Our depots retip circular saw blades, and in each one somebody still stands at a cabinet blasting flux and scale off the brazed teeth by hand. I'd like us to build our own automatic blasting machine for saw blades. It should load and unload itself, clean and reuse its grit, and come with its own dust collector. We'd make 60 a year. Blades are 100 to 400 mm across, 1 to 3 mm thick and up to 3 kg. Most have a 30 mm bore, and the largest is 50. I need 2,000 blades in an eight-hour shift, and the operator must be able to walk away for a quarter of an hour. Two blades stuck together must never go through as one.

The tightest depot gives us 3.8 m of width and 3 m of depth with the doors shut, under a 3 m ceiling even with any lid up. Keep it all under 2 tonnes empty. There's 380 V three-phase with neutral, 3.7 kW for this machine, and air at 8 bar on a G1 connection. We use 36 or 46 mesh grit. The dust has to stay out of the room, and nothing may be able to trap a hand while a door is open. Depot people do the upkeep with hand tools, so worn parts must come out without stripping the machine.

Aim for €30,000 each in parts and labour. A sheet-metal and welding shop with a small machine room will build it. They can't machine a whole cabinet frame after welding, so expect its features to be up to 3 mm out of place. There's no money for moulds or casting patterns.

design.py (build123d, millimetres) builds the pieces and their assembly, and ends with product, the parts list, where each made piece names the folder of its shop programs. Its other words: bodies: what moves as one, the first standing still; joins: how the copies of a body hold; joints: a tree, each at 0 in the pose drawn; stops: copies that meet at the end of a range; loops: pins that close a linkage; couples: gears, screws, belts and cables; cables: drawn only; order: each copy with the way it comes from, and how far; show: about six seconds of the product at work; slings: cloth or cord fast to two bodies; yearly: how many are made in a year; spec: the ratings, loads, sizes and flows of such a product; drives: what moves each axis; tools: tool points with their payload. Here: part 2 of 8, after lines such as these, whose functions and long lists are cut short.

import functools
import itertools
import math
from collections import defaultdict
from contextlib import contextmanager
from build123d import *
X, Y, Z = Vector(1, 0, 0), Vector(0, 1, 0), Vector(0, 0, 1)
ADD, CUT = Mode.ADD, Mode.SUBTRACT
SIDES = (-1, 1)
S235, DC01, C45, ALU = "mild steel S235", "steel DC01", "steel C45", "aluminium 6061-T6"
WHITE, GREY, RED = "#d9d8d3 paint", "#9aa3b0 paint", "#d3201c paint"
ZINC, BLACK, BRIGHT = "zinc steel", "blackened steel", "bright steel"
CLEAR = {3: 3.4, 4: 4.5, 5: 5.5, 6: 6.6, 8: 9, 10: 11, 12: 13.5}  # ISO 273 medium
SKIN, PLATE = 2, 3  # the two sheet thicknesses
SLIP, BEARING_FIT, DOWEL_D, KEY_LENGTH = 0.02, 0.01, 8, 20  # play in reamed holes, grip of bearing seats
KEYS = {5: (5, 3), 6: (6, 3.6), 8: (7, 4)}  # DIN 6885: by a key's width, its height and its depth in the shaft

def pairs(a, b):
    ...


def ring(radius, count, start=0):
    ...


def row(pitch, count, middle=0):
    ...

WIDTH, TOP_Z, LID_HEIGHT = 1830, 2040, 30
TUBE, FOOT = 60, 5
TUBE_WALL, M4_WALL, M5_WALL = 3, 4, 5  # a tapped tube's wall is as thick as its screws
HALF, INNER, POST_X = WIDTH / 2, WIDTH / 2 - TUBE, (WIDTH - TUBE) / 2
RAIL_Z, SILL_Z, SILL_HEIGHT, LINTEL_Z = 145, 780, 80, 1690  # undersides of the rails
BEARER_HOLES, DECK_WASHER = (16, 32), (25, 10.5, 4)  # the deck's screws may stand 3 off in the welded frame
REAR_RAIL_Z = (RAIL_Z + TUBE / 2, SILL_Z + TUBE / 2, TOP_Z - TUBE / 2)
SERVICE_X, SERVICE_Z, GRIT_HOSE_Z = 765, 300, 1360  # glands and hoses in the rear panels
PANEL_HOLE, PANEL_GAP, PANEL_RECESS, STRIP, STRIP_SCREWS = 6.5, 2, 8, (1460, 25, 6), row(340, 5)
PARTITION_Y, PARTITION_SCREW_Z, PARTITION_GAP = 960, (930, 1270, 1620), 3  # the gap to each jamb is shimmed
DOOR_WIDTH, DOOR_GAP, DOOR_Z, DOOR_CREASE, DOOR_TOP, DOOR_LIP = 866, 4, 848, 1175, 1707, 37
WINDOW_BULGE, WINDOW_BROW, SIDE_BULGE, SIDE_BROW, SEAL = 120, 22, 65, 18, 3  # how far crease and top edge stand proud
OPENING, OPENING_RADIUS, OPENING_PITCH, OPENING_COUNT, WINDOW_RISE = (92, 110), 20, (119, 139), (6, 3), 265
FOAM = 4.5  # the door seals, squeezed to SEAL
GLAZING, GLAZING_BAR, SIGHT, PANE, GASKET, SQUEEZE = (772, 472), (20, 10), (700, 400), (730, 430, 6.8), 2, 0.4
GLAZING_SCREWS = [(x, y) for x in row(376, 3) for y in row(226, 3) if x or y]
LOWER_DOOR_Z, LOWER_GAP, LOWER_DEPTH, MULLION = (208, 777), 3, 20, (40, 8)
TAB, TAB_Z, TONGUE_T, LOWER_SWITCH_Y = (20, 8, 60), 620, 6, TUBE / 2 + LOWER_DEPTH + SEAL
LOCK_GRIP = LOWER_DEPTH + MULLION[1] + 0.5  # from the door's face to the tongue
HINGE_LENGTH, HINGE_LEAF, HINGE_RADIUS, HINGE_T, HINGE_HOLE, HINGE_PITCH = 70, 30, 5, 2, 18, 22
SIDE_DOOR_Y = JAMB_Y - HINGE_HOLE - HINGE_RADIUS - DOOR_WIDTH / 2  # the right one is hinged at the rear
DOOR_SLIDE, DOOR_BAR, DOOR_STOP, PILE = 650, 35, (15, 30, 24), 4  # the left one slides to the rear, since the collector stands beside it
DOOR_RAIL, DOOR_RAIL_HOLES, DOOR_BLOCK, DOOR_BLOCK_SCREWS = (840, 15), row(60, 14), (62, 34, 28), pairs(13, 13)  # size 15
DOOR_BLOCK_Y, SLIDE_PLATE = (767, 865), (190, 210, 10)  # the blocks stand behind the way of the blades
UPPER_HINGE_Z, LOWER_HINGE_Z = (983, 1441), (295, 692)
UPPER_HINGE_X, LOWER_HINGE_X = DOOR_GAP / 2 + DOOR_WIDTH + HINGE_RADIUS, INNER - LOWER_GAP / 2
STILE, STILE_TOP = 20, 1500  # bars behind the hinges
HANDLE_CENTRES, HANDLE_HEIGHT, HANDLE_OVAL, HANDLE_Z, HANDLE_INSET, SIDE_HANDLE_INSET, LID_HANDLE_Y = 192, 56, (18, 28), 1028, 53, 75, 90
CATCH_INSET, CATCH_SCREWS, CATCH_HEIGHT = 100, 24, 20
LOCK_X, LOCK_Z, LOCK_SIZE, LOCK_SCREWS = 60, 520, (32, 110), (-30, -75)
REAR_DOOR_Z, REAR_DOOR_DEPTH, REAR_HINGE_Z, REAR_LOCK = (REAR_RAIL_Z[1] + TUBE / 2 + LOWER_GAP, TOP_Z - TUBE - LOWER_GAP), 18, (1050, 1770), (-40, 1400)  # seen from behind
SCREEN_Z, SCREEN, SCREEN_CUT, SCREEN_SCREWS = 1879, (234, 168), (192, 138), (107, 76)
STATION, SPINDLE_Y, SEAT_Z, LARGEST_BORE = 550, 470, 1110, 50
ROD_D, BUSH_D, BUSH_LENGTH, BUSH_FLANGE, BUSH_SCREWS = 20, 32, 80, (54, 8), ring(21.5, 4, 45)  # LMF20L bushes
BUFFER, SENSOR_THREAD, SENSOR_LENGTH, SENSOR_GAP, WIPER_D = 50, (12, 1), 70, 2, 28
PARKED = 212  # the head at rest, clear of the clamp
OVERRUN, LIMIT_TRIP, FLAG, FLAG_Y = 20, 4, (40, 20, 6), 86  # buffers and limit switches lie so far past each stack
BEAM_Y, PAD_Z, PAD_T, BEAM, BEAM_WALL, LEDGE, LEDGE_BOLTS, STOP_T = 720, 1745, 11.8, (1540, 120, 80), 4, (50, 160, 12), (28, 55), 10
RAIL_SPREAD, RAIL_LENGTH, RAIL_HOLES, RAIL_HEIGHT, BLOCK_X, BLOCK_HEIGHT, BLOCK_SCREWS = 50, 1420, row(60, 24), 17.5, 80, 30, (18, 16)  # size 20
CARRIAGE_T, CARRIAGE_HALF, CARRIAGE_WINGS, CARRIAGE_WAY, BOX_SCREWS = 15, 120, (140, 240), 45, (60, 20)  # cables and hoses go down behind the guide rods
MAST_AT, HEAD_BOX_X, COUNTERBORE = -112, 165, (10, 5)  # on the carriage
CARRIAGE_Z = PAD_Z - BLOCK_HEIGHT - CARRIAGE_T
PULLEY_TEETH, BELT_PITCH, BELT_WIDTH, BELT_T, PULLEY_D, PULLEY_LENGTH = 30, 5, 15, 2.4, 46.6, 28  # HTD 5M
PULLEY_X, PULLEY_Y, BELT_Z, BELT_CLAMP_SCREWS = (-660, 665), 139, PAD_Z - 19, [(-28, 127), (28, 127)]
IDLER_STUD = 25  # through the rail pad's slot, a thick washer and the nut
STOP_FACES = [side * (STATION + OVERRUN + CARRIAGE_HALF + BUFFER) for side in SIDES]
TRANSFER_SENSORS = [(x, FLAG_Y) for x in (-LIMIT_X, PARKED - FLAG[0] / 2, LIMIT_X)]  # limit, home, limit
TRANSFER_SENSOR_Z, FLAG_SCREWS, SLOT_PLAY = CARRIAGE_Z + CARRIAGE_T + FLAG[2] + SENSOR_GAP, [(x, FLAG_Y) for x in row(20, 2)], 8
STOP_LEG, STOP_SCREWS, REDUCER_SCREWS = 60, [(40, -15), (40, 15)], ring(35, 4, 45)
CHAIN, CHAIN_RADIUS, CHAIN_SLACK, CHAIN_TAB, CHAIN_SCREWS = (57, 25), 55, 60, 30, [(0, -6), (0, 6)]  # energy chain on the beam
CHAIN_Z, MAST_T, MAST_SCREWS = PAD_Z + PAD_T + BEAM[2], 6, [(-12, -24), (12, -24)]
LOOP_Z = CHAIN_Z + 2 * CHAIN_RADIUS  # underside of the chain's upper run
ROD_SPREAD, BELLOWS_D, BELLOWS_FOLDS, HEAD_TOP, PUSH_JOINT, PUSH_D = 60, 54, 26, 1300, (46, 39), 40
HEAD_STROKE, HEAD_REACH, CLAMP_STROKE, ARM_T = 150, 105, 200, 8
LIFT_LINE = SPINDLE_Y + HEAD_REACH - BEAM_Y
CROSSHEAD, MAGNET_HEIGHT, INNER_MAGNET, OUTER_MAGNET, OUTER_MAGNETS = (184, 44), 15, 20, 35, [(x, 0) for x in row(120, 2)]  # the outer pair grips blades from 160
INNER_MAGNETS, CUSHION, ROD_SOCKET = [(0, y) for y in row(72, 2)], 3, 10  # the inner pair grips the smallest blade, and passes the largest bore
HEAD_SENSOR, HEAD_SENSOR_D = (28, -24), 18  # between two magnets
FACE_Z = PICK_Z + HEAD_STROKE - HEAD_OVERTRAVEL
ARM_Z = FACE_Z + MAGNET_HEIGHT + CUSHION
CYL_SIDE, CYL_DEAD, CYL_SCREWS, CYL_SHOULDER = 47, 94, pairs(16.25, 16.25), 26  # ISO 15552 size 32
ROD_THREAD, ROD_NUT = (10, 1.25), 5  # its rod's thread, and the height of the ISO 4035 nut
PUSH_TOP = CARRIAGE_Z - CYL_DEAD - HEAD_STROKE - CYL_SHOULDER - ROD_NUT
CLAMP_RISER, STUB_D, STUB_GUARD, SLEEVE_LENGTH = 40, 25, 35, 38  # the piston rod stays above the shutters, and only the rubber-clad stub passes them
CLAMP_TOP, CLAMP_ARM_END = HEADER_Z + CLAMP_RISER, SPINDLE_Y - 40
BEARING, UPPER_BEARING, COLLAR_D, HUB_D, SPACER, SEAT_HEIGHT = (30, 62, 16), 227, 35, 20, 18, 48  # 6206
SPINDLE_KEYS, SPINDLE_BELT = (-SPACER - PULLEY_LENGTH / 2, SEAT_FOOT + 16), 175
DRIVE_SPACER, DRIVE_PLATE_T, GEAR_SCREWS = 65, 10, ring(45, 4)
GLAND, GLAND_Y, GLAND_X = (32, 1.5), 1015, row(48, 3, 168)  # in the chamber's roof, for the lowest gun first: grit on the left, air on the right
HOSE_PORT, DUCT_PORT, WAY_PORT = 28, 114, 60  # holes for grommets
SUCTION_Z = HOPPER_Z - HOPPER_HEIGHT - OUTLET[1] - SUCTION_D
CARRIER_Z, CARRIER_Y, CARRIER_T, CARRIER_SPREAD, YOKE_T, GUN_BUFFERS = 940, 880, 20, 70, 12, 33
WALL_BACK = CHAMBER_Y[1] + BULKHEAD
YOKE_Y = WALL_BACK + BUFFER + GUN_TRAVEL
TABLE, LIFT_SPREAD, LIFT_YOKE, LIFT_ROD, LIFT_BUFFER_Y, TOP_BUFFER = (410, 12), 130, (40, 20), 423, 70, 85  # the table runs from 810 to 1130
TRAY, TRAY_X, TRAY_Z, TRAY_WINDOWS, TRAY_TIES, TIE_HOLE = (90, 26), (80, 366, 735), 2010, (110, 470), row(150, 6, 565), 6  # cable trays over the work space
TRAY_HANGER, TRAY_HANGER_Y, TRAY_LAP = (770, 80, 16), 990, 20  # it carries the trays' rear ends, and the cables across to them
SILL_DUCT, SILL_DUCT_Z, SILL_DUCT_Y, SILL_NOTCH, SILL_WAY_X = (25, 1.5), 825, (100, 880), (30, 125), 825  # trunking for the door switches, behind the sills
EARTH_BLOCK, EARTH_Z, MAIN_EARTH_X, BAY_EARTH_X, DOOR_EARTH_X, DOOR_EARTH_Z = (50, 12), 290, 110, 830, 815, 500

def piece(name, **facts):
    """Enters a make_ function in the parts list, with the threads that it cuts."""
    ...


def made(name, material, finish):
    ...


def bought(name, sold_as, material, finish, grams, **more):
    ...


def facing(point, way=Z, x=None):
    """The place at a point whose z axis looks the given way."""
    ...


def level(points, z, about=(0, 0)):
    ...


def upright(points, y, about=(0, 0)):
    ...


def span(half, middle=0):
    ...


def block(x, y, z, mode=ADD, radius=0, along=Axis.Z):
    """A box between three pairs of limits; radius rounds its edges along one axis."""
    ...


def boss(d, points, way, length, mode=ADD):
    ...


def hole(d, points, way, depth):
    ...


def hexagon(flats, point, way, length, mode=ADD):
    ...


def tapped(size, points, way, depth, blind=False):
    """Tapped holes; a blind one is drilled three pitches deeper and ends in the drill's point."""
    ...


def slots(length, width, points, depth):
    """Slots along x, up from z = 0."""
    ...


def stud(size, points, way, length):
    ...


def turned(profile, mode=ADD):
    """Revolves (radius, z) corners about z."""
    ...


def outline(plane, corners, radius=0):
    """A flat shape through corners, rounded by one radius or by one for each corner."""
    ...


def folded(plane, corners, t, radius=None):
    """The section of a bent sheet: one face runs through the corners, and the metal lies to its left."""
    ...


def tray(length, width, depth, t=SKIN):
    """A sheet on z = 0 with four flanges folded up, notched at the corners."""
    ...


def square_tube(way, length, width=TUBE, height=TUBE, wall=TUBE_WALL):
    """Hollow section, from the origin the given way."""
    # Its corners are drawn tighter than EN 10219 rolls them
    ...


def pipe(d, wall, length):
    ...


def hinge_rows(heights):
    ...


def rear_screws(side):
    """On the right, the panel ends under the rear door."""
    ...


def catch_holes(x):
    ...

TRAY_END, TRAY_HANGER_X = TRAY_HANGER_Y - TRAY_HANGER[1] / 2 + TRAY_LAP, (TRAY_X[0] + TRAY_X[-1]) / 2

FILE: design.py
@made("Cable tray", DC01, WHITE)
def make_cable_tray():
    """Runs from the header to the rear bay, above the transfer; the cables are tied to it, and drop through its windows."""
    half, lip = TRAY[0] / 2, TRAY[1]
    with BuildPart() as part:
        extrude(folded(Plane.XZ.offset(-SKIN), [(-half, lip), (-half, 0), (half, 0), (half, lip)], SKIN), TRAY_END - SKIN, dir=Y)
        hole(WAY_PORT, [(0, y, 0) for y in TRAY_WINDOWS], Z, SKIN)
        hole(TIE_HOLE, [(side * (half - 17), y + 12, 0) for side in SIDES for y in TRAY_TIES if abs(y - TRAY_WINDOWS[1]) > WAY_PORT], Z, SKIN)
    return part.part


@made("Tray hanger", DC01, WHITE)
def make_tray_hanger():
    """Hangs from the roof by its ends; the cables rise over its rounded rear edge."""
    (length, width, lip), rise = TRAY_HANGER, TOP_Z + LID_HEIGHT - TRAY_Z
    with BuildPart() as part:
        extrude(folded(Plane.XZ, [(-length / 2, rise), (-length / 2, 0), (length / 2, 0), (length / 2, rise)], SKIN), width / 2, both=True)
        extrude(folded(Plane.YZ, [(0, 0), (width / 2 + SKIN, 0), (width / 2 + SKIN, -lip)], SKIN), length / 2 - 2 * SKIN, both=True)
        hole(TIE_HOLE, [(x, y, 0) for x in row(200, 3, 20) for y in row(52, 2)], Z, SKIN)
    return part.part


@bought("Sill trunking", "self-adhesive cable trunking 25 x 25, cut 780 long", "PVC", "light grey plastic", 155)
def make_sill_trunking():
    """The notch near its end lets a door switch's leads in."""
    length, outside, inside = SILL_DUCT_Y[1] - SILL_DUCT_Y[0], SILL_DUCT[0] / 2, SILL_DUCT[0] / 2 - SILL_DUCT[1]
    with BuildPart() as part:
        block((0, length), span(outside), span(outside))
        block((0, length), span(inside), span(inside), CUT)
        block(SILL_NOTCH, span(inside), (0, outside), CUT)
    return part.part


def rear_panel(side, top):
    """One half of the back; the duct passes a notch at the seam."""
    block((side, side * (HALF - 10)), (0, SKIN), (RAIL_Z + 10, top), radius=5, along=Axis.Y)
    hole(PANEL_HOLE, upright(rear_screws(side), 0), Y, SKIN)
    hole(34, [(side * SERVICE_X, 0, SERVICE_Z)], Y, SKIN)
    hole(DUCT_PORT, [(0, 0, SUCTION_Z)], Y, SKIN)


def grit_ports():
    return [(-x, GRIT_HOSE_Z) for x in GLAND_X]


@made("Rear panel", DC01, WHITE)
def make_rear_panel():
    """The left half; the rear door locks behind its flange."""
    (foot, top), root = REAR_DOOR_Z, -1 - 4 * SKIN
    with BuildPart() as part:
        rear_panel(-1, TOP_Z - 10)
        hole(HOSE_PORT, upright(grit_ports(), 0), Y, SKIN)
        block((root, 0), (0, SKIN), (foot - LOWER_GAP, top + LOWER_GAP), CUT)  # bend relief
        extrude(folded(Plane.XY.offset(foot), [(root, 0), (-1 - SKIN, 0), (-1 - SKIN, 0.5 - LOCK_GRIP)], SKIN), top - foot)
    return part.part


@made("Lower rear panel", DC01, WHITE)
def make_lower_rear_panel():
    with BuildPart() as part:
        rear_panel(1, REAR_RAIL_Z[1] + TUBE / 2 - 10)
    return part.part


# ---------------------------------------------------------------- Doors

def door_section(bulge, brow):
    return [(-SEAL, DOOR_TOP), (-brow, DOOR_TOP), (-bulge, DOOR_CREASE), (-bulge, DOOR_Z), (-SEAL, DOOR_Z), (-SEAL, DOOR_Z + DOOR_LIP)]


def window_plane():
    """The outside of a window door's slope, at the middle of the openings; z looks in."""
    up = Vector(0, WINDOW_BULGE - WINDOW_BROW, DOOR_TOP - DOOR_CREASE).normalized()
    return Plane(Vector(0, -WINDOW_BULGE, DOOR_CREASE) + up * WINDOW_RISE, x_dir=X, z_dir=up.cross(X))


def handle_feet(hand, inset, y):
    return [(hand * (inset - DOOR_WIDTH / 2), y, z) for z in row(HANDLE_CENTRES, 2, HANDLE_Z)]


def door_skin(hand, bulge, brow, inset):
    extrude(folded(Plane.YZ, door_section(bulge, brow), SKIN), DOOR_WIDTH / 2 - SKIN, both=True)
    hole(CLEAR[8], handle_feet(hand, inset, -bulge), Y, SKIN)


def window_door(hand):
    with BuildPart() as part:
        door_skin(hand, WINDOW_BULGE, WINDOW_BROW, HANDLE_INSET)
        with BuildSketch(window_plane()):
            with GridLocations(*OPENING_PITCH, *OPENING_COUNT):
                RectangleRounded(*OPENING, OPENING_RADIUS)
        extrude(amount=2 * SKIN, both=True, mode=CUT)
    return part.part


def side_door(hand):
    with BuildPart() as part:
        door_skin(hand, SIDE_BULGE, SIDE_BROW, SIDE_HANDLE_INSET)
    return part.part


def cheek(bulge, brow, hinged):
    with BuildPart() as part:
        extrude(outline(Plane.YZ, door_section(bulge, brow)[:-1], [0] + 4 * [2 * SKIN]), SKIN / 2, both=True)
        if hinged:
            hole(CLEAR[5], [(-SKIN / 2, -HINGE_RADIUS - HINGE_HOLE, z) for z in hinge_rows(UPPER_HINGE_Z)], X, SKIN)
    return part.part


@made("Left window door", DC01, WHITE)
def make_left_window_door():
    return window_door(-1)


@made("Right window door", DC01, WHITE)
def make_right_window_door():
    return window_door(1)


@made("Window hinge cheek", DC01, WHITE)
def make_window_hinge_cheek():
    return cheek(WINDOW_BULGE, WINDOW_BROW, True)


@made("Window cheek", DC01, WHITE)
def make_window_cheek():
    return cheek(WINDOW_BULGE, WINDOW_BROW, False)


@made("Left side door", DC01, WHITE)
def make_left_side_door():
    return side_door(-1)


@made("Right side door", DC01, WHITE)
def make_right_side_door():
    return side_door(1)


@made("Side hinge cheek", DC01, WHITE)
def make_side_hinge_cheek():
    return cheek(SIDE_BULGE, SIDE_BROW, True)


@made("Side cheek", DC01, WHITE)
def make_side_cheek():
    return cheek(SIDE_BULGE, SIDE_BROW, False)


@made("Door stile", S235, WHITE)
def make_door_stile():
    with BuildPart() as part:
        block(span(STILE / 2), span(STILE / 2), (DOOR_Z + SKIN, STILE_TOP))
        tapped(5, [(-STILE / 2, 0, z) for z in hinge_rows(UPPER_HINGE_Z)], X, STILE)
    return part.part


def glazing_bar(length, screws_at):
    with BuildPart() as part:
        block(span(length / 2), span(GLAZING_BAR[0] / 2), (0, GLAZING_BAR[1]))
        tapped(5, [(x, 0, GLAZING_BAR[1]) for x in screws_at], -Z, GLAZING_BAR[1])
    return part.part


@made("Long glazing bar", S235, WHITE)
def make_long_glazing_bar():
    return glazing_bar(GLAZING[0], [x for x, y in GLAZING_SCREWS if y > 0])


@made("Short glazing bar", S235, WHITE)
def make_short_glazing_bar():
    return glazing_bar(GLAZING[1] - 2 * GLAZING_BAR[0], [0])


def glazing_ring(outside, t):
    with BuildSketch() as frame:
        RectangleRounded(*outside, 6)
        RectangleRounded(*SIGHT, 3, mode=CUT)
    extrude(frame.sketch, t)


@made("Pane gasket", "rubber EPDM", "black rubber")
def make_pane_gasket():
    with BuildPart() as part:
        glazing_ring(PANE[:2], GASKET)
    return part.part


@made("Pane frame", DC01, GREY)
def make_pane_frame():
    with BuildPart() as part:
        glazing_ring(GLAZING, SKIN)
        hole(CLEAR[5], level(GLAZING_SCREWS, 0), Z, SKIN)
    return part.part


@bought("Pane", "laminated safety glass 730 x 430 x 6.8, edges ground", "glass", "clear", 5000)
def make_pane():
    with BuildPart() as part:
        block(span(PANE[0] / 2), span(PANE[1] / 2), (0, PANE[2]), radius=4)
    return part.part


def seal_loop(outer, inner, z_outer, z_inner, t=FOAM):
    with BuildPart() as part:
        block(outer, (-t, 0), z_outer)
        block(inner, (-t, 0), z_inner, CUT)
    return part.part


@bought("Front seal", "self-adhesive soft foam strip 4.5 mm, 5.2 m", "foam", "black foam", 45)
def make_front_seal():
    return seal_loop(span(DOOR_WIDTH + DOOR_GAP / 2), span(INNER), (DOOR_Z + 2, DOOR_TOP), (SILL_Z + SILL_HEIGHT, LINTEL_Z))


@bought("Side seal", "self-adhesive felt pile strip 4 mm for hinged and sliding doors, 3.4 m", "felt", "black felt", 40)
def make_side_seal():
    return seal_loop(span(DOOR_WIDTH / 2), span(DOOR_WIDTH / 2 - 10), (DOOR_Z + 2, DOOR_TOP), (SILL_Z + SILL_HEIGHT, LINTEL_Z), PILE)


# The sliding door's guide; x runs to the front from the door's middle, and z from the bar to the cabinet
DOOR_GUIDEWAY = "profile rail and carriage 15, standard, sealed, 840 long, with clamped end stops, 11.4 kN"
DOOR_BLOCK_X = [SIDE_DOOR_Y - y for y in DOOR_BLOCK_Y]
DOOR_RAIL_X = (sum(DOOR_BLOCK_X) + DOOR_SLIDE) / 2


def door_rail_screws():
    """The rail comes with its blocks on, and is screwed where they leave its holes free."""
    return [x for x in (DOOR_RAIL_X + k for k in DOOR_RAIL_HOLES) if all(abs(x - at) > DOOR_BLOCK[0] / 2 + 4 for at in DOOR_BLOCK_X)]


@made("Door bar", S235, WHITE)
def make_door_bar():
    """Welded along the inside of the door, between the handle's screws."""
    length = DOOR_WIDTH - 2 * SKIN
    with BuildPart() as part:
        square_tube(X, length, DOOR_BAR, DOOR_BAR, M4_WALL)
        tapped(4, [(length / 2 + x, 0, DOOR_BAR / 2) for x in door_rail_screws()], -Z, M4_WALL)
    return part.part


def door_rail_section(play):
    half, height = DOOR_RAIL[1] / 2 + play, DOOR_RAIL[1] + play
    right = [(half, 0), (half, 5), (half - 2, 7), (half - 2, 9), (half, 11), (half, height)]
    return outline(Plane.YZ, right + [(-y, z) for y, z in right[::-1]])


@bought("Door rail", DOOR_GUIDEWAY, "bearing steel", "ground steel", 1300)
def make_door_rail():
    with BuildPart() as part:
        extrude(door_rail_section(0), DOOR_RAIL[0] / 2, both=True)
        for x in row(DOOR_RAIL[0] - DOOR_STOP[0], 2):
            block(span(DOOR_STOP[0] / 2, x), span(DOOR_STOP[1] / 2), (4, DOOR_STOP[2]), radius=3, along=Axis.X)
        with Locations(*[(x, 0, DOOR_RAIL[1]) for x in DOOR_RAIL_HOLES]):
            CounterBoreHole(CLEAR[4] / 2, 3.75, 5)
    return part.part


@bought("Door block", DOOR_GUIDEWAY, "bearing steel", "ground steel", 180)
def make_door_block():
    length, width, height = DOOR_BLOCK
    with BuildPart() as part:
        block(span(20), span(width / 2), (4.3, height))
        block(span(length / 2), span(width / 2 - 1), (4.3, height - 1))
        extrude(door_rail_section(0.03), length, both=True, mode=CUT)
        tapped(4, level(DOOR_BLOCK_SCREWS, height), -Z, 8)
    return part.part


FLAT_DOOR, FLAT_DOOR_X = INNER - LOWER_GAP - DOOR_GAP / 2, (INNER - LOWER_GAP + DOOR_GAP / 2) / 2  # width and middle


def flat_door(hand, ends, depth, hinges, lock=None):
    """Lies face down; x runs from the middle of the door."""
    spots = lambda points: [(x - hand * FLAT_DOOR_X, sum(ends) / 2 - z, 0) for x, z in points]
    tray(FLAT_DOOR, ends[1] - ends[0], depth)
    hole(CLEAR[5], spots((hand * (LOWER_HINGE_X - HINGE_HOLE), z) for z in hinge_rows(hinges)), Z, SKIN)
    if lock:
        hole(22, spots([lock]), Z, SKIN)
        hole(CLEAR[4], spots((lock[0], lock[1] + z) for z in LOCK_SCREWS), Z, SKIN)


@made("Left lower door", DC01, WHITE)
def make_left_lower_door():
    with BuildPart() as part:
        flat_door(-1, LOWER_DOOR_Z, LOWER_DEPTH, LOWER_HINGE_Z)
    return part.part


@made("Right lower door", DC01, WHITE)
def make_right_lower_door():
    with BuildPart() as part:
        flat_door(1, LOWER_DOOR_Z, LOWER_DEPTH, LOWER_HINGE_Z, (LOCK_X, LOCK_Z))
        block((-FLAT_DOOR / 2, SKIN - FLAT_DOOR / 2), span(TAB[2] / 2 + 3, sum(LOWER_DOOR_Z) / 2 - TAB_Z), (LOWER_DEPTH - TAB[1] - 1, LOWER_DEPTH), CUT)  # takes the left door's tab
    return part.part


@made("Rear door", DC01, WHITE)
def make_rear_door():
    """The way to the valves, the gun drive and the guns' hoses."""
    with BuildPart() as part:
        flat_door(-1, REAR_DOOR_Z, REAR_DOOR_DEPTH, REAR_HINGE_Z, REAR_LOCK)
    return part.part


@made("Door tab", S235, WHITE)
def make_door_tab():
    """On the left door's edge; the locked right door holds it."""
    with BuildPart() as part:
        block((0, TAB[0]), (-TAB[1], 0), span(TAB[2] / 2))
    return part.part


@made("Earth block", S235, WHITE)
def make_earth_block():
    with BuildPart() as part:
        block(span(EARTH_BLOCK[0] / 2), span(EARTH_BLOCK[1] / 2), (0, EARTH_BLOCK[1]))
        tapped(5, [(0, 0, EARTH_BLOCK[1])], -Z, EARTH_BLOCK[1])  # thread and seat are masked from the powder
    return part.part


HINGE = "butt hinge 70 x 60 x 2, stainless steel, 3 screws a leaf, 40 kg a pair"


def hinge_leaf(side, knuckles):
    """The pin is the z axis; the leaf's back lies on y = HINGE_RADIUS."""
    block((side * (HINGE_RADIUS + 0.5), side * HINGE_LEAF), (HINGE_RADIUS - HINGE_T, HINGE_RADIUS), span(HINGE_LENGTH / 2), radius=3, along=Axis.Y)
    for z0, z1 in knuckles:
        block((0, side * 2 * HINGE_RADIUS), (HINGE_RADIUS - HINGE_T, HINGE_RADIUS), (z0, z1))
        boss(2 * HINGE_RADIUS, [(0, 0, z0)], Z, z1 - z0)
    hole(CLEAR[5], [(side * HINGE_HOLE, HINGE_RADIUS, z) for z in hinge_rows([0])], -Y, HINGE_T)


@bought("Hinge frame leaf", HINGE, "stainless steel 304", "stainless steel", 55)
def make_hinge_frame_leaf():
    with BuildPart() as part:
        hinge_leaf(1, [span(6.9, z) for z in row(28.2, 3)])
        boss(5, [(0, 0, -HINGE_LENGTH / 2)], Z, HINGE_LENGTH)
    return part.part


@bought("Hinge door leaf", HINGE, "stainless steel 304", "stainless steel", 40)
def make_hinge_door_leaf():
    with BuildPart() as part:
        hinge_leaf(-1, [span(7.1, z) for z in row(28.2, 2)])
        hole(5.2, [(0, 0, -HINGE_LENGTH / 2)], Z, HINGE_LENGTH)
    return part.part


@bought("Handle", "oval bow handle 192 centres, aluminium, tapped M8", "aluminium", RED, 260)
def make_handle():
    reach, top = HANDLE_CENTRES / 2, HANDLE_HEIGHT - HANDLE_OVAL[0] / 2
    with BuildPart() as part:
        with BuildLine(Plane.XZ) as bow:
            FilletPolyline((-reach, 0), (-reach, top), (reach, top), (reach, 0), radius=18)
        with BuildSketch():
            with Locations((-reach, 0)):
                SlotOverall(HANDLE_OVAL[1], HANDLE_OVAL[0], rotation=90)
        sweep(path=bow.line)
        tapped(8, [(-reach, 0, 0), (reach, 0, 0)], Z, 18)
    return part.part


@bought("Door switch", "inductive safety switch 24 V, two channels, with holding magnet 80 N", "PBT-GF30", "yellow plastic", 70)
def make_door_switch():
    with BuildPart() as part:
        block(span(20), (-TUBE / 2 - SEAL, 6), (0, CATCH_HEIGHT), radius=2)
        hole(CLEAR[4], [(x, 0, 0) for x in catch_holes(0)], Z, CATCH_HEIGHT)
    return part.part


LOCK = "swing-handle cabinet lock 32 x 110 with key, chromed zinc"


@bought("Lock case", LOCK, "zinc", "chrome", 150)
def make_lock_case():
    width, length = LOCK_SIZE
    with BuildPart() as part:
        block(span(width / 2), (18 - length, 18), (0, 10), radius=13)
        block(span(10), (24 - length, -18), (8, 10), CUT, radius=6)
        boss(16, [(0, 45 - length, 8)], Z, 4)  # key cylinder
        block(span(8), (26 - length, 34 - length), (8, 12), radius=2)  # release button
        boss(21.5, [(0, 0, 0)], -Z, LOCK_GRIP - 0.1)
        hole(12.2, [(0, 0, 10)], -Z, LOCK_GRIP + 10)
        tapped(4, [(0, y, 0) for y in LOCK_SCREWS], Z, 7.5)
    return part.part


@bought("Lock handle", LOCK, "zinc", "chrome", 70)
def make_lock_handle():
    end = 0.4 - LOCK_GRIP - TONGUE_T
    with BuildPart() as part:
        turned([(0, -LOCK_GRIP), (6, -LOCK_GRIP), (6, 10.1), (11, 10.1), (11, 20), (9, 22), (0, 22)])
        block((-22, 0), span(7), (14, 21), radius=3)
        block(span(4), span(4), (end, -LOCK_GRIP))
        tapped(5, [(0, 0, end)], Z, 12)
    return part.part


@made("Lock tongue", S235, ZINC)
def make_lock_tongue():
    with BuildPart() as part:
        block((MULLION[0] / 2 - LOCK_X - 12, 12), span(12), (0, TONGUE_T), radius=6)
        block(span(4.15), span(4.15), (0, TONGUE_T), CUT)
    return part.part


# ---------------------------------------------------------------- Header controls; z looks out of the panel

SCREEN_UNIT = "7 inch colour touchscreen 24 V 6 W, RS-485, with brass inserts"


@bought("Touchscreen", SCREEN_UNIT, "ABS", "#1c1d20 plastic", 750)
def make_touchscreen():
    with BuildPart() as part:
        block(span(SCREEN[0] / 2), span(SCREEN[1] / 2), (0, 9), radius=4)
        chamfer(part.edges().group_by(Axis.Z)[-1], 2)
        block(span(96), span(62), (7, 9), CUT, radius=3)
        block(span(78), span(45), (5, 7), CUT)
        block(span(SCREEN_CUT[0] / 2 - 1), span(SCREEN_CUT[1] / 2 - 1), (-36, 0), radius=3)
        block(span(20), span(6, -45), (-44, -36))  # keyed plug
        tapped(4, level(pairs(*SCREEN_SCREWS), 0), Z, 7)
    return part.part


@bought("Display", SCREEN_UNIT, "glass", "#6aa8e8 plastic", 70)
def make_display():
    with BuildPart() as part:
        block(span(78), span(45), (5, 7))
    return part.part


BUTTON_THREAD = (22, 1)
START, SELECTOR, STOP = "industrial push button 22 mm, momentary, flush", "panel selector switch 22 mm, 2 positions, maintained", "emergency stop button 22 mm, 40 mm head, twist release"


def bezel(d, height):
    turned([(0, 0), (d / 2, 0), (d / 2, height - 1), (d / 2 - 1, height), (0, height)])
    stud(BUTTON_THREAD, [(0, 0, 0)], -Z, 14)


def legend_bezel():
    with BuildPart() as part:
        bezel(39, 7)
        block(span(19), (0, 26), (0, 1.5), radius=2)
    return part.part


@bought("Start bezel", START, "zinc", "chrome", 25)
def make_start_bezel():
    return legend_bezel()


@bought("Start cap", START, "PA6", "#0c8a66 plastic", 5)
def make_start_cap():
    with BuildPart() as part:
        turned([(0, 7), (17, 7), (17, 13), (14, 16), (0, 17)])
    return part.part


@bought("Selector bezel", SELECTOR, "zinc", "chrome", 25)
def make_selector_bezel():
    with BuildPart() as part:
        add(legend_bezel())
        hole(12.1, [(0, 0, 7)], -Z, 18)
    return part.part


@bought("Selector knob", SELECTOR, "PA6", "black plastic", 8)
def make_selector_knob():
    with BuildPart() as part:
        turned([(0, -10), (6, -10), (6, 7.1), (15, 7.1), (15, 13), (13, 15), (0, 15)])
        with BuildSketch(Plane.XY.offset(12)):
            with Locations(*ring(5, 1, -45)):
                SlotOverall(38, 7, rotation=-45)
        extrude(amount=16)
    return part.part


@bought("Stop collar", STOP, "PA6", "#f2b705 plastic", 20)
def make_stop_collar():
    with BuildPart() as part:
        bezel(64, 3)
        boss(30, [(0, 0, 3)], Z, 11)
    return part.part


@bought("Stop head", STOP, "PA6", "#d3201c plastic", 15)
def make_stop_head():
    with BuildPart() as part:
        turned([(0, 14), (12, 14), (12, 22), (20, 23), (20, 31), (15, 35), (0, 37)])
    return part.part


@bought("Contact block", "contact block 2 pole 24 V 3 A with locking ring, for 22 mm operators", "PA6", "dark grey plastic", 35)
def make_contact_block():
    with BuildPart() as part:
        boss(30, [(0, 0, 0)], -Z, 14)
        block(span(15), span(20), (-44, -14), radius=2)
        tapped(BUTTON_THREAD, [(0, 0, 0)], -Z, 14)
    return part.part

# ---------------------------------------------------------------- Machine elements

@bought("Ball bush", "linear ball bush 20 x 32 x 80, long, flanged, sealed, 1400 N", "bearing steel", BRIGHT, 260)
def make_ball_bush():
    with BuildPart() as part:
        d, t = BUSH_FLANGE
        turned([(ROD_D / 2 + 0.02, 0), (d / 2, 0), (d / 2, t), (BUSH_D / 2, t), (BUSH_D / 2, BUSH_LENGTH - 0.5), (BUSH_D / 2 - 0.5, BUSH_LENGTH), (ROD_D / 2 + 0.02, BUSH_LENGTH)])
        hole(CLEAR[5], level(BUSH_SCREWS, 0), Z, t)
    return part.part


def guide_rod(length, ends):
    with BuildPart() as part:
        boss(ROD_D, [(0, 0, 0)], Z, length)
        chamfer(part.edges().filter_by(GeomType.CIRCLE), 0.3)
        for z, way in [(0, Z), (length, -Z)][:ends]:
            tapped(8, [(0, 0, z)], way, 20, blind=True)
    return part.part


@made("Head rod", "hardened shaft steel", "chrome")
def make_head_rod():
    return guide_rod(CARRIAGE_Z + CARRIAGE_T + HEAD_STROKE + 15 - HEAD_TOP + ROD_SOCKET, 1)


@made("Carrier rod", "hardened shaft steel", "chrome")
def make_carrier_rod():
    return guide_rod(YOKE_Y - CARRIER_Y - CARRIER_T, 2)


@made("Lift rod", "hardened shaft steel", "chrome")
def make_lift_rod():
    return guide_rod(LIFT_ROD, 2)


def bellows(length, folds, wall):
    """A cuff on the rod at z = 0, the folds, and a cuff on the ball bush; both cuffs are stretched on. A fold pulled flat is 22 long or more."""
    cuff, neck, rod, grip = 10, ROD_D / 2 + 2, ROD_D / 2 - 0.3, BUSH_D / 2 - 0.3
    pitch = (length - 2 * cuff - 4) / folds
    zigzag = [(BELLOWS_D / 2 - wall if k % 2 else neck, cuff + 2 + k * pitch / 2) for k in range(2 * folds)]
    inside = [(rod, 0), (rod, cuff + 2), *zigzag, (grip, length - cuff - 2), (grip, length)]
    outside = [(ROD_D / 2 + 4, 0), (ROD_D / 2 + 4, cuff), *[(r + wall, z) for r, z in zigzag[1:]], (BUSH_D / 2 + 3, length - cuff), (BUSH_D / 2 + 3, length)]
    with BuildPart() as part:
        turned(inside + outside[::-1])
    return part.part


@bought("Head bellows", "round bellows 54 x 600, neoprene, with tight cuffs", "rubber CR", "black rubber", 85, flexible=True)
def make_head_bellows():
    return bellows(CARRIAGE_Z + CARRIAGE_T + BUSH_FLANGE[1] - BUSH_LENGTH + 12 - HEAD_TOP, BELLOWS_FOLDS, 2)


@bought("Carrier boot", "round bellows 54 x 350, neoprene, with tight cuffs", "rubber CR", "black rubber", 50, flexible=True)
def make_carrier_boot():
    return bellows(WALL_BACK + BUSH_FLANGE[1] - BUSH_LENGTH + 12 - CARRIER_Y - CARRIER_T, 16, 4)


@bought("Rod wiper", "rod wiper 20 x 28 x 5/7, scraper lip, nbr", "rubber NBR", "black rubber", 3)
def make_rod_wiper():
    """Closes the deck's hole round a lift rod; its lip stands above the deck."""
    r, out = ROD_D / 2, WIPER_D / 2 + 0.1
    with BuildPart() as part:
        turned([(r + 1, -5), (out, -5), (out, 0), (r + 2, 0), (r + 0.5, 2), (r, 2), (r, 0.5), (r + 1, -1)])
    return part.part


def buffer(length):
    with BuildPart() as part:
        turned([(0, 0), (10, 0), (10, length - 2), (8, length), (0, length)])
        stud(6, [(0, 0, 0)], -Z, 6)
    return part.part


@bought("Buffer", "stop post with rubber cap 20 x 50, M6 stud", "steel", "black rubber", 70)
def make_buffer():
    return buffer(BUFFER)


@bought("Long buffer", "stop post with rubber cap 20 x 85, M6 stud", "steel", "black rubber", 140)
def make_long_buffer():
    return buffer(TOP_BUFFER)


@bought("Proximity switch", "inductive proximity switch M12 x 1, 24 V PNP, 4 mm, with plug", "brass", "chrome", 35)
def make_proximity_switch():
    """The sensing face lies on z = 0."""
    with BuildPart() as part:
        stud(SENSOR_THREAD, [(0, 0, 0)], Z, SENSOR_LENGTH)
        boss(9, [(0, 0, SENSOR_LENGTH)], Z, 10)
    return part.part


@piece("Sensor nut", bought="ISO4035 M12x1")
def make_sensor_nut():
    with BuildPart() as part:
        hexagon(18, (0, 0, 0), Z, 6)
        Hole(SENSOR_THREAD[0] / 2)
    return part.part


def keyway(d, width, z, length=KEY_LENGTH):
    """DIN 6885 slot on the +x side of a shaft."""
    with BuildSketch(Plane.YZ.offset(d / 2 - KEYS[width][1])) as slot:
        with Locations((0, z)):
            SlotOverall(length, width, rotation=90)
    return slot.sketch


def keyway_top(d, width):
    height, seat = KEYS[width]
    return d / 2 + height - seat + 0.3


def keyed_bore(d, width, z0, z1):
    hole(d + SLIP, [(0, 0, z0)], Z, z1 - z0)
    block((0, keyway_top(d, width)), span((width + SLIP) / 2), (z0, z1), CUT)


def key(d, width, length=KEY_LENGTH):
    with BuildPart() as part:
        extrude(keyway(d, width, 0, length), KEYS[width][0])
    return part.part


@bought("Key 5", "parallel key DIN 6885 A 5 x 5 x 20", C45, BRIGHT, 4)
def make_key_5():
    return key(14, 5)


@bought("Key 6", "parallel key DIN 6885 A 6 x 6 x 20", C45, BRIGHT, 5)
def make_key_6():
    return key(HUB_D, 6)


@bought("Key 8", "parallel key DIN 6885 A 8 x 7 x 36", C45, BRIGHT, 15)
def make_key_8():
    return key(24, 8, 36)


def washer(d, hole_d, t):
    with BuildPart() as part:
        pipe(d, (d - hole_d) / 2, t)
    return part.part


@bought("End washer M8", "shaft end washer 8.4 x 30 x 3", "steel", ZINC, 15)
def make_end_washer_m8():
    return washer(30, 8.4, 3)


@bought("End washer M5", "shaft end washer 5.3 x 17 x 2", "steel", ZINC, 3)
def make_end_washer_m5():
    return washer(17, 5.3, 2)


@bought("Deck washer", "thick washer DIN 7349, 10.5 x 25 x 4", "steel", ZINC, 13)
def make_deck_washer():
    return washer(*DECK_WASHER)


@bought("Shim", "spacer washer 5.5 x 17, picked from 1 to 5 thick to suit the gap", "steel", ZINC, 5)
def make_shim():
    return washer(17, 5.5, PARTITION_GAP)


def sleeve(inside, outside, length):
    """A length of hose that is stretched on."""
    return washer(outside, inside - 0.6, length)


def toothed_wheel():
    """Teeth and flanges, centred on z = 0."""
    with BuildSketch() as teeth:
        Circle(PULLEY_D / 2)
        with PolarLocations(PULLEY_D / 2, PULLEY_TEETH):
            Rectangle(4.2, 3.1, mode=CUT)
    extrude(teeth.sketch, 8.5, both=True)
    boss(51, [(0, 0, -10), (0, 0, 8.5)], Z, 1.5)


def pulley(bore, key_width):
    with BuildPart() as part:
        toothed_wheel()
        boss(33, [(0, 0, 10)], Z, PULLEY_LENGTH - 20)
        keyed_bore(bore, key_width, -10, PULLEY_LENGTH - 10)
    return part.part


@bought("Transfer pulley", "flanged toothed pulley 5M-30 for a 15 belt, keyed bore 14", "aluminium 6061", "aluminium", 95)
def make_transfer_pulley():
    return pulley(14, 5)


@bought("Spindle pulley", "flanged toothed pulley 5M-30 for a 15 belt, keyed bore 20", "aluminium 6061", "aluminium", 85)
def make_spindle_pulley():
    return pulley(HUB_D, 6)


def belt(centres):
    with BuildPart() as part:
        with BuildSketch():
            SlotCenterPoint((centres / 2, 0), (centres, 0), PULLEY_D + 2 * BELT_T)
            SlotCenterPoint((centres / 2, 0), (centres, 0), PULLEY_D, mode=CUT)
        extrude(amount=BELT_WIDTH / 2, both=True)
    return part.part


@bought("Transfer belt", "timing belt round-tooth 5 mm, 15 wide, steel cords, 2800 long", "rubber", "black rubber", 175, flexible=True)
def make_transfer_belt():
    return belt(PULLEY_X[1] - PULLEY_X[0])


@bought("Spindle belt", "timing belt round-tooth 5 mm, 15 wide, endless, 500 long, 100 teeth", "rubber", "black rubber", 30, flexible=True)
def make_spindle_belt():
    return belt(SPINDLE_BELT)


def cylinder_body(stroke):
    """The front face lies on z = 0, the rod points up, the ports look along +y."""
    length, cap = CYL_DEAD + stroke, 28
    with BuildPart() as part:
        for z in (-cap, -length):
            block(span(CYL_SIDE / 2), span(CYL_SIDE / 2), (z, z + cap), radius=5)
        with BuildSketch(Plane.XY.offset(-cap)):
            RectangleRounded(CYL_SIDE - 3, CYL_SIDE - 3, 6)
            with PolarLocations(CYL_SIDE / 2 - 1.5, 4):
                Rectangle(6, 5, mode=CUT)  # slots for the reed switches
        extrude(amount=2 * cap - length)
        boss(30, [(0, 0, -length - 4)], Z, length + 22)
        hole(32, [(0, 0, cap - length)], Z, length - 2 * cap)
        hole(12.2, [(0, 0, -cap)], Z, cap + 18)
        tapped(6, level(CYL_SCREWS, -length), Z, 16)
        boss(13, [(0, CYL_SIDE / 2, z) for z in (-cap / 2, cap / 2 - length)], Y, 12)  # flow controls
    return part.part


def cylinder_rod(stroke):
    foot = 28 - CYL_DEAD - stroke
    with BuildPart() as part:
        turned([(0, foot), (15.9, foot), (15.9, -28 - stroke), (6, -28 - stroke), (6, CYL_SHOULDER), (0, CYL_SHOULDER)])
        stud(ROD_THREAD, [(0, 0, CYL_SHOULDER)], Z, 22)
    return part.part


HEAD_RAM = "ISO air cylinder 32 x 150, cushioned, with reed switches and check valves, 483 N at 6 bar"
CLAMP_RAM = "ISO air cylinder 32 x 200, cushioned, with reed switches and check valves, 483 N at 6 bar"


@bought("Head cylinder", HEAD_RAM, "aluminium", "anodised aluminium", 680)
def make_head_cylinder():
    return cylinder_body(HEAD_STROKE)


@bought("Head piston", HEAD_RAM, "chromed steel C45", "chrome", 245)
def make_head_piston():
    return cylinder_rod(HEAD_STROKE)


@bought("Clamp cylinder", CLAMP_RAM, "aluminium", "anodised aluminium", 750)
def make_clamp_cylinder():
    return cylinder_body(CLAMP_STROKE)


@bought("Clamp piston", CLAMP_RAM, "chromed steel C45", "chrome", 290)
def make_clamp_piston():
    return cylinder_rod(CLAMP_STROKE)


def bearing_ring(bore, outside, width, inner):
    middle, shoulder, seat, edge = (bore + outside) / 4, bore / 2 + 0.32 * (outside - bore) / 2, (bore if inner else outside) / 2, 0.3 if inner else -0.3
    race = lambda gap: [(shoulder + gap, 0), (shoulder + gap, 2 - gap), (middle + gap, 2 - gap), (middle + gap, width - 2 + gap), (shoulder + gap, width - 2 + gap), (shoulder + gap, width)]
    with BuildPart() as part:
        turned([(seat + edge, width), (seat, width - 0.3), (seat, 0.3), (seat + edge, 0), *race(0 if inner else 0.05)])
    return part.part


def ball_screw(d, length, journal, drive, end, key_width=0):
    """The fixed shoulder lies on z = 0; journal, drive and end are (diameter, length)."""
    foot = -journal[1] - drive[1]
    with BuildPart() as part:
        turned([(0, foot), (drive[0] / 2, foot), (drive[0] / 2, -journal[1]), (journal[0] / 2, -journal[1]), (journal[0] / 2, 0), (d / 2, 0),
                (d / 2, length), (end[0] / 2, length), (end[0] / 2, length + end[1]), (0, length + end[1])])
        if key_width:
            extrude(keyway(drive[0], key_width, foot + drive[1] / 2), key_width, mode=CUT)
        else:
            block((drive[0] / 2 - 0.5, drive[0]), span(drive[0]), (foot, -journal[1]), CUT)  # flat
    return part.part


def ball_nut(d, body, flange, flats, screw, screws_at):
    """The flange's seat lies on z = 0 and the body stands above it."""
    with BuildPart() as part:
        boss(flange, [(0, 0, -10)], Z, 10)
        block(span(flats / 2), span(flange), (-10, 0), Mode.INTERSECT)
        boss(body, [(0, 0, 0)], Z, 40)
        hole(d + 0.2, [(0, 0, -10)], Z, 50)
        hole(CLEAR[screw], level(screws_at, -10), Z, 10)
    return part.part


def screw_support(journal, side, flange, body, screw, screws_at, fixed):
    """The flange stands on z = 0; the body (diameter, length) is below a fixed support, with its lock nut, and above a floating one."""
    with BuildPart() as part:
        block(span(side / 2), span(side / 2), (0, flange), radius=6)
        if fixed:
            boss(body[0], [(0, 0, 0)], -Z, body[1])
            boss(journal + 9, [(0, 0, -body[1])], -Z, 8)
        else:
            boss(body[0], [(0, 0, flange)], Z, body[1])
        Hole(journal / 2 + 0.02)
        hole(CLEAR[screw], level(screws_at, 0), Z, flange)
    return part.part


def worm_gearmotor(neck, half, height, offset, motor_d, motor_length):
    """The output flange's face lies on z = 0; the motor points along +x."""
    axis_z = -neck - height / 2
    with BuildPart() as part:
        boss(105, [(0, 0, 0)], -Z, 12)
        boss(70, [(0, 0, 0)], -Z, neck)
        block(span(half), (-offset - 26, half), (-neck - height, -neck), radius=12)
        boss(motor_d - 25, [(half, -offset, axis_z)], X, 18)
        with BuildSketch(Plane(facing((half + 18, -offset, axis_z), X))):
            Circle(motor_d / 2 - 8)
            with PolarLocations(motor_d / 2 - 6, 16):
                Rectangle(11, 3)
        extrude(amount=0.55 * motor_length)
        boss(motor_d, [(half + 18 + 0.55 * motor_length, -offset, axis_z)], X, 0.45 * motor_length)
        block((half + 35, half + 105), (-offset - motor_d / 2 - 35, -offset - motor_d / 2 + 12), span(35, axis_z), radius=5, along=Axis.Y)  # terminal box
        hole(56, [(0, 0, 0)], -Z, neck)
        hole(25.1, [(0, 0, -neck)], -Z, height)
        hole(60.2, [(0, 0, axis_z - 10.1)], Z, 20.2)
        tapped(6, level(GEAR_SCREWS, 0), -Z, 12)
    return part.part


def worm_wheel(neck, height):
    boss(25, [(0, 0, -neck)], -Z, height)
    boss(60, [(0, 0, -neck - height / 2 - 10)], Z, 20)


# ---------------------------------------------------------------- Transfer

def ledge_holes():
    return [(LEDGE_BOLTS[0], side * LEDGE_BOLTS[1]) for side in SIDES]


@made("Ledge", S235, WHITE)
def make_ledge():
    with BuildPart() as part:
        block((0, LEDGE[0]), span(LEDGE[1] / 2), (0, LEDGE[2]))
        tapped(10, level(ledge_holes(), 0), Z, LEDGE[2])
        hole(DOWEL_D, [(LEDGE_BOLTS[0], 0, 0)], Z, LEDGE[2])
    return part.part


def rail_screws():
    return [(x, side * RAIL_SPREAD) for x in RAIL_HOLES for side in SIDES]


@made("Rail pad", S235, GREY)
def make_rail_pad():
    end, ear = INNER - 5, PULLEY_Y + 42
    ears = [corner for x in PULLEY_X[::-1] for corner in ((x + 50, 105), (x + 50, ear), (x - 50, ear), (x - 50, 105))]
    with BuildPart() as part:
        extrude(outline(Plane.XY, [(-end, -80), (end, -80), (end, 105), *ears, (-end, 105)], 8), PAD_T)
        hole(50.4, [(PULLEY_X[0], PULLEY_Y, 0)], Z, PAD_T)
        hole(CLEAR[10], [(x - INNER, y, 0) for x, y in ledge_holes()], Z, PAD_T)
        hole(DOWEL_D + SLIP, [(LEDGE_BOLTS[0] - INNER, 0, 0)], Z, PAD_T)
        slots(CLEAR[10] + SLOT_PLAY, CLEAR[10], [(INNER - x, y) for x, y in ledge_holes()], PAD_T)  # the right end takes up the frame's scatter
        slots(DOWEL_D + SLOT_PLAY, DOWEL_D + 0.5, [(INNER - LEDGE_BOLTS[0], 0)], PAD_T)
        slots(32, 12, [(PULLEY_X[1], PULLEY_Y)], PAD_T)  # the idler slides here to tighten the belt
        tapped(5, level(rail_screws(), 0) + level(REDUCER_SCREWS, 0, (PULLEY_X[0], PULLEY_Y)), Z, PAD_T)
        tapped(8, [(face + side * x, y, 0) for side, face in zip(SIDES, STOP_FACES) for x, y in STOP_SCREWS], Z, PAD_T)
        tapped(SENSOR_THREAD, level(TRANSFER_SENSORS, 0), Z, PAD_T)
    return part.part


@made("Beam", S235, GREY)
def make_beam():
    with BuildPart() as part:
        square_tube(X, *BEAM, wall=BEAM_WALL)
        tapped(4, level(CHAIN_SCREWS, BEAM[2] / 2, (BEAM[0] / 2 + MAST_AT, 0)), -Z, BEAM_WALL)
    return part.part


@piece("Dowel", bought="ISO2338 8x24")
def make_dowel():
    with BuildPart() as part:
        boss(DOWEL_D, [(0, 0, 0)], Z, 24)
        chamfer(part.edges().filter_by(GeomType.CIRCLE), 0.8)
    return part.part


GUIDEWAY = "profile rail and carriage 20, standard, sealed, 1420 long, 17.8 kN"


def rail_section(play):
    right = [(10 + play, 0), (10 + play, 5), (7 + play, 8), (7 + play, 10.5), (10 + play, 13.5), (10 + play, RAIL_HEIGHT + play)]
    return outline(Plane.YZ, right + [(-y, z) for y, z in right[::-1]])


@bought("Profile rail", GUIDEWAY, "bearing steel", "ground steel", 3130)
def make_profile_rail():
    with BuildPart() as part:
        extrude(rail_section(0), RAIL_LENGTH / 2, both=True)
        with Locations(*[(x, 0, RAIL_HEIGHT) for x in RAIL_HOLES]):
            CounterBoreHole(3, 4.75, 8.5)
    return part.part


@bought("Rail block", GUIDEWAY, "bearing steel", "ground steel", 300)
def make_rail_block():
    with BuildPart() as part:
        block(span(25), span(22), (4.6, BLOCK_HEIGHT))
        block(span(38.5), span(21), (4.6, BLOCK_HEIGHT - 1))
        extrude(rail_section(0.03), 40, both=True, mode=CUT)
        tapped(5, level(pairs(*BLOCK_SCREWS), BLOCK_HEIGHT), -Z, 7)
    return part.part


@made("Stop bracket", S235, ZINC)
def make_stop_bracket():
    with BuildPart() as part:
        extrude(outline(Plane.XZ, [(0, 0), (STOP_LEG, 0), (STOP_LEG, STOP_T), (STOP_T, STOP_T), (STOP_T, STOP_LEG), (0, STOP_LEG)]), 30, both=True)
        hole(CLEAR[8], level(STOP_SCREWS, 0), Z, STOP_T)
        tapped(6, [(0, 0, PAD_Z - CARRIAGE_Z - CARRIAGE_T / 2)], X, STOP_T)
    return part.part


SERVO = "servo motor 400 W 230 V 3000 rpm with encoder and planetary reducer 5:1, 6 N m"
SERVO_SHAFT = PAD_Z + PAD_T - BELT_Z + 10


@bought("Servo", SERVO, "aluminium", "black paint", 2300)
def make_servo():
    with BuildPart() as part:
        block(span(31), span(31), (0, 8), radius=4)
        boss(50, [(0, 0, -3)], Z, 3)
        boss(58, [(0, 0, 8)], Z, 50)
        block(span(30), span(30), (58, 175))
        for x, y in pairs(25, 25):
            block(span(6, x), span(6, y), (58, 175), CUT)
        boss(52, [(0, 0, 175)], Z, 25)  # encoder
        for z in (150, 180):
            block(span(9), (20, 42), (z, z + 14))  # power and encoder plugs
        hole(17.1, [(0, 0, -3)], Z, 20)
        hole(40.2, [(0, 0, 16.9)], Z, 20.2)
        hole(CLEAR[5], level(REDUCER_SCREWS, 0), Z, 8)
    return part.part


@bought("Servo shaft", SERVO, "steel", BRIGHT, 300)
def make_servo_shaft():
    seat = PULLEY_LENGTH - SERVO_SHAFT
    with BuildPart() as part:
        turned([(0, 0.5 - SERVO_SHAFT), (7, 0.5 - SERVO_SHAFT), (7, seat), (8.5, seat), (8.5, 17), (20, 17), (20, 37), (0, 37)])
        extrude(keyway(14, 5, seat - PULLEY_LENGTH / 2), 5, mode=CUT)
        tapped(5, [(0, 0, 0.5 - SERVO_SHAFT)], Z, 14)
    return part.part


IDLER = "toothed idler HTD 5M, 30 teeth, on two sealed ball bearings, M10 x 1.25 axle"


@bought("Idler wheel", IDLER, "aluminium 6061", "aluminium", 90)
def make_idler_wheel():
    with BuildPart() as part:
        toothed_wheel()
        Hole(6.03)
    return part.part


@bought("Idler axle", IDLER, "steel", ZINC, 70)
def make_idler_axle():
    top = PAD_Z - BELT_Z
    with BuildPart() as part:
        turned([(0, -14), (9, -14), (9, -10.1), (6, -10.1), (6, 10.1), (11, 10.1), (11, top), (0, top)])
        stud(ROD_THREAD, [(0, 0, top)], Z, IDLER_STUD)
    return part.part


def block_screws():
    return [(bx + x, by + y) for bx, by in pairs(BLOCK_X, RAIL_SPREAD) for x, y in pairs(*BLOCK_SCREWS)]


def box_screws():
    return [(HEAD_BOX_X + x, LIFT_LINE + y) for x, y in pairs(*BOX_SCREWS)]


@made("Carriage", ALU, "anodised aluminium")
def make_carriage():
    left, right = ([(wing, LIFT_LINE - 36), (wing, LIFT_LINE + 36), (CARRIAGE_HALF, LIFT_LINE + 66), (CARRIAGE_HALF, 96), (42, 96), (42, 138)] for wing in CARRIAGE_WINGS)
    head, bushes = (0, LIFT_LINE), [(side * ROD_SPREAD, LIFT_LINE) for side in SIDES]
    with BuildPart() as part:
        extrude(outline(Plane.XY, right + [(-x, y) for x, y in left[::-1]], 8), CARRIAGE_T)
        block(span(40), (-70, 60), (0, CARRIAGE_T), CUT, radius=20)
        hole(BUSH_D + SLIP, level(bushes, 0), Z, CARRIAGE_T)
        hole(30.1, [(*head, 0)], Z, CARRIAGE_T)
        hole(28, level(bushes, 0, (0, CARRIAGE_WAY)), Z, CARRIAGE_T)
        hole(CLEAR[6], level(CYL_SCREWS, 0, head), Z, CARRIAGE_T)
        hole(CLEAR[5], level(block_screws() + BELT_CLAMP_SCREWS + FLAG_SCREWS + box_screws(), 0), Z, CARRIAGE_T)
        hole(COUNTERBORE[0], level(BELT_CLAMP_SCREWS + box_screws(), 0), Z, COUNTERBORE[1])
        tapped(5, [p for bush in bushes for p in level(BUSH_SCREWS, 0, bush)] + level(MAST_SCREWS, 0, (MAST_AT, LIFT_LINE)), Z, CARRIAGE_T)
    return part.part


@made("Transfer flag", S235, ZINC)
def make_transfer_flag():
    """The steel that the home and limit switches sense on the aluminium carriage."""
    with BuildPart() as part:
        block(span(FLAG[0] / 2), span(FLAG[1] / 2, FLAG_Y), (0, FLAG[2]))
        tapped(5, level(FLAG_SCREWS, 0), Z, FLAG[2])
    return part.part


@bought("Belt clamp", "toothed belt clamp HTD 5M, 15 wide, 80 long", "aluminium", "aluminium", 110)
def make_belt_clamp():
    run, foot = PULLEY_Y - PULLEY_D / 2, BELT_Z - BELT_WIDTH / 2 - CARRIAGE_Z - CARRIAGE_T
    with BuildPart() as part:
        block(span(40), (106, 134), (0, 22))
        block(span(40), (run - BELT_T, run), (foot, 22), CUT)
        tapped(5, level(BELT_CLAMP_SCREWS, 0), Z, 14)
    return part.part


@made("Chain mast", S235, GREY)
def make_chain_mast():
    """Carries the moving end of the energy chain over the beam."""
    top = LOOP_Z - CARRIAGE_Z - CARRIAGE_T
    with BuildPart() as part:
        extrude(folded(Plane.YZ, [(-36, 0), (10, 0), (10, top - MAST_T), (30 - LIFT_LINE, top - MAST_T)], MAST_T), 22, both=True)
        hole(CLEAR[5], level(MAST_SCREWS, 0), Z, MAST_T)
        tapped(4, level(CHAIN_SCREWS, top, (0, -LIFT_LINE)), -Z, MAST_T)
    return part.part


CHAIN_ENDS = ((MAST_AT, 0), (PARKED + MAST_AT, 2 * CHAIN_RADIUS))
CHAIN_BEND = MAST_AT + CHAIN_SLACK + (STATION + OVERRUN + PARKED) / 2  # the bend travels half as far as the carriage


def chain_band(half_height, half_width):
    bend, middle = CHAIN_BEND, CHAIN[1] / 2
    with BuildSketch(Plane.XZ) as side:
        with Locations((bend, middle + CHAIN_RADIUS)):
            Circle(CHAIN_RADIUS + half_height)
            Circle(CHAIN_RADIUS - half_height, mode=CUT)
            Rectangle(3 * CHAIN_RADIUS, 3 * CHAIN_RADIUS, align=(Align.MAX, Align.CENTER), mode=CUT)
        for x, z in CHAIN_ENDS:
            with Locations((bend, z + middle)):
                Rectangle(bend - x - CHAIN_TAB / 2, 2 * half_height, align=(Align.MAX, Align.CENTER))
    return Solid.extrude(side.sketch.face().translate((0, -half_width, 0)), Y * 2 * half_width)


@bought("Energy chain", "one-piece energy chain 57 x 25, radius 55, 870 long, with end brackets and strain relief", "PA6", "black plastic", 235, flexible=True)
def make_energy_chain():
    # Its folds are left out
    width, height = CHAIN
    with BuildPart() as part:
        add(chain_band(height / 2, width / 2))
        add(chain_band(height / 2 - 1.5, width / 2 - 1.5), mode=CUT)
        for x, z in CHAIN_ENDS:
            block(span(CHAIN_TAB / 2, x), span(width / 2), (z, z + 3))
            hole(CLEAR[4], level(CHAIN_SCREWS, z, (x, 0)), Z, 3)
    return part.part


@bought("Junction box", "junction box IP67, 8 keyed M12 sockets, 24 V 4 A", "PBT-GF30", "dark grey plastic", 260)
def make_junction_box():
    with BuildPart() as part:
        block(span(70), span(28), (0, 30), radius=5)
        boss(14, [(x, y, 30) for x in row(28, 4) for y in (-13, 13)], Z, 10)
        tapped(5, level(pairs(*BOX_SCREWS), 0), Z, 12)
    return part.part


# ---------------------------------------------------------------- Pickup head

def head_bolts():
    return [(x, HEAD_REACH) for x in row(ROD_SPREAD, 3)]


SPLITTER, SPLITTER_THREAD, SPLITTER_ENDS = (ROD_SPREAD, HEAD_REACH + CARRIAGE_WAY), (20, 1.5), (-10, ARM_T + 18)  # behind the right guide rod


@bought("Lead splitter", "bulkhead connector M20 x 1.5, one keyed 8-pole M12 socket to terminals, 24 V 2 A", "brass", "chrome", 30)
def make_lead_splitter():
    foot, top = SPLITTER_ENDS
    with BuildPart() as part:
        stud(SPLITTER_THREAD, [(0, 0, ARM_T)], -Z, ARM_T - foot)
        hexagon(24, (0, 0, ARM_T), Z, 5)
        boss(14, [(0, 0, ARM_T)], Z, top - ARM_T)
    return part.part


@made("Head arm", ALU, "black anodised")
def make_head_arm():
    wide, (front, rear), (lug_x, lug_y) = CROSSHEAD[0] / 2, span(CROSSHEAD[1] / 2, HEAD_REACH), SPLITTER
    reach, nose = OUTER_MAGNETS[1][0] + OUTER_MAGNET / 2, INNER_MAGNETS[0][1] - INNER_MAGNET / 2 - 2
    right = [(24, nose), (reach, -18), (reach, 18), (48, 50), (wide, front)]
    lug = [(wide, lug_y + 22), (lug_x - 24, lug_y + 22), (lug_x - 24, rear), (-wide, rear)]
    with BuildPart() as part:
        extrude(outline(Plane.XY, right + lug + [(-x, y) for x, y in right[::-1]], 10), ARM_T)
        tapped(SPLITTER_THREAD, [(*SPLITTER, 0)], Z, ARM_T)
        hole(CLEAR[4], level([*INNER_MAGNETS, *OUTER_MAGNETS, HEAD_SENSOR], 0), Z, ARM_T)
        hole(CLEAR[8], level(head_bolts(), 0), Z, ARM_T)
    return part.part


@made("Crosshead", ALU, "black anodised")
def make_crosshead():
    height = HEAD_TOP - ARM_Z - ARM_T
    with BuildPart() as part:
        block(span(CROSSHEAD[0] / 2), span(CROSSHEAD[1] / 2), (0, height), radius=10)
        with Locations(*[(x, 0, height) for x in row(ROD_SPREAD, 3)]):
            CounterBoreHole(CLEAR[8] / 2, (ROD_D + SLIP) / 2, ROD_SOCKET)
    return part.part


@bought("Push joint", "floating joint 46 x 39 for a size 32 cylinder, stud M10 x 1.25, spigot tapped M8", "steel", BLACK, 310)
def make_push_joint():
    """Takes up what the cylinder stands out of line with the guide rods."""
    r, height, pilot = PUSH_JOINT[0] / 2, PUSH_JOINT[1], ROD_D / 2 - 0.1
    with BuildPart() as part:
        turned([(0, 1 - ROD_SOCKET), (pilot - 0.5, 1 - ROD_SOCKET), (pilot, 1.5 - ROD_SOCKET), (pilot, 0), (r, 0), (r, height - 1), (r - 1, height), (0, height)])
        tapped(8, [(0, 0, 1 - ROD_SOCKET)], Z, 20, blind=True)
        stud(ROD_THREAD, [(0, 0, height)], Z, 16)
    return part.part


@made("Push rod", ALU, "anodised aluminium")
def make_push_rod():
    r, top = PUSH_D / 2, PUSH_TOP - HEAD_TOP - PUSH_JOINT[1]
    with BuildPart() as part:
        turned([(0, 0), (r - 1, 0), (r, 1), (r, top - 1), (r - 1, top), (0, top)])
        for z, way in ((0, Z), (top, -Z)):
            tapped(ROD_THREAD, [(0, 0, z)], way, 20, blind=True)
    return part.part


def magnet(d):
    with BuildPart() as part:
        boss(d, [(0, 0, 0)], Z, MAGNET_HEIGHT)
        turned([(0.24 * d, 0), (0.4 * d, 0), (0.4 * d, 0.5), (0.24 * d, 0.5)], CUT)
        tapped(4, [(0, 0, MAGNET_HEIGHT)], -Z, 10)
    return part.part


@bought("Inner magnet", "holding electromagnet 20 x 15, 24 V 3 W, 30 N", "steel", BLACK, 28)
def make_inner_magnet():
    return magnet(INNER_MAGNET)


@bought("Outer magnet", "holding electromagnet 35 x 15, 24 V 5 W, 150 N", "steel", BLACK, 90)
def make_outer_magnet():
    return magnet(OUTER_MAGNET)


@made("Magnet cushion", "rubber NR", "black rubber")
def make_magnet_cushion():
    """Lets its magnet tilt to lie flat on the blade; the screw is set snug, with thread locker."""
    return washer(INNER_MAGNET, 5, CUSHION)


@bought("Head sensor", "inductive blade sensor 18 x 16, 24 V PNP, 5 mm, field-immune, M4 fixing", "brass", "chrome", 25)
def make_head_sensor():
    """Tells whether the head holds a blade."""
    height = ARM_Z - FACE_Z - SENSOR_GAP
    with BuildPart() as part:
        boss(HEAD_SENSOR_D, [(0, 0, 0)], -Z, height)
        tapped(4, [(0, 0, 0)], -Z, 12)
    return part.part


@made("Clamp arm", S235, WHITE)
def make_clamp_arm():
    with BuildPart() as part:
        square_tube(Y, CLAMP_ARM_END - TUBE)
    return part.part


@made("Clamp riser", S235, WHITE)
def make_clamp_riser():
    with BuildPart() as part:
        square_tube(Z, CLAMP_RISER)
    return part.part


@made("Clamp plate", S235, WHITE)
def make_clamp_plate():
    with BuildPart() as part:
        block(span(36), (-116, 30), (0, 8), radius=5)
        hole(30.4, [(0, 0, 0)], Z, 8)
        hole(CLEAR[6], level(CYL_SCREWS, 0), Z, 8)
    return part.part
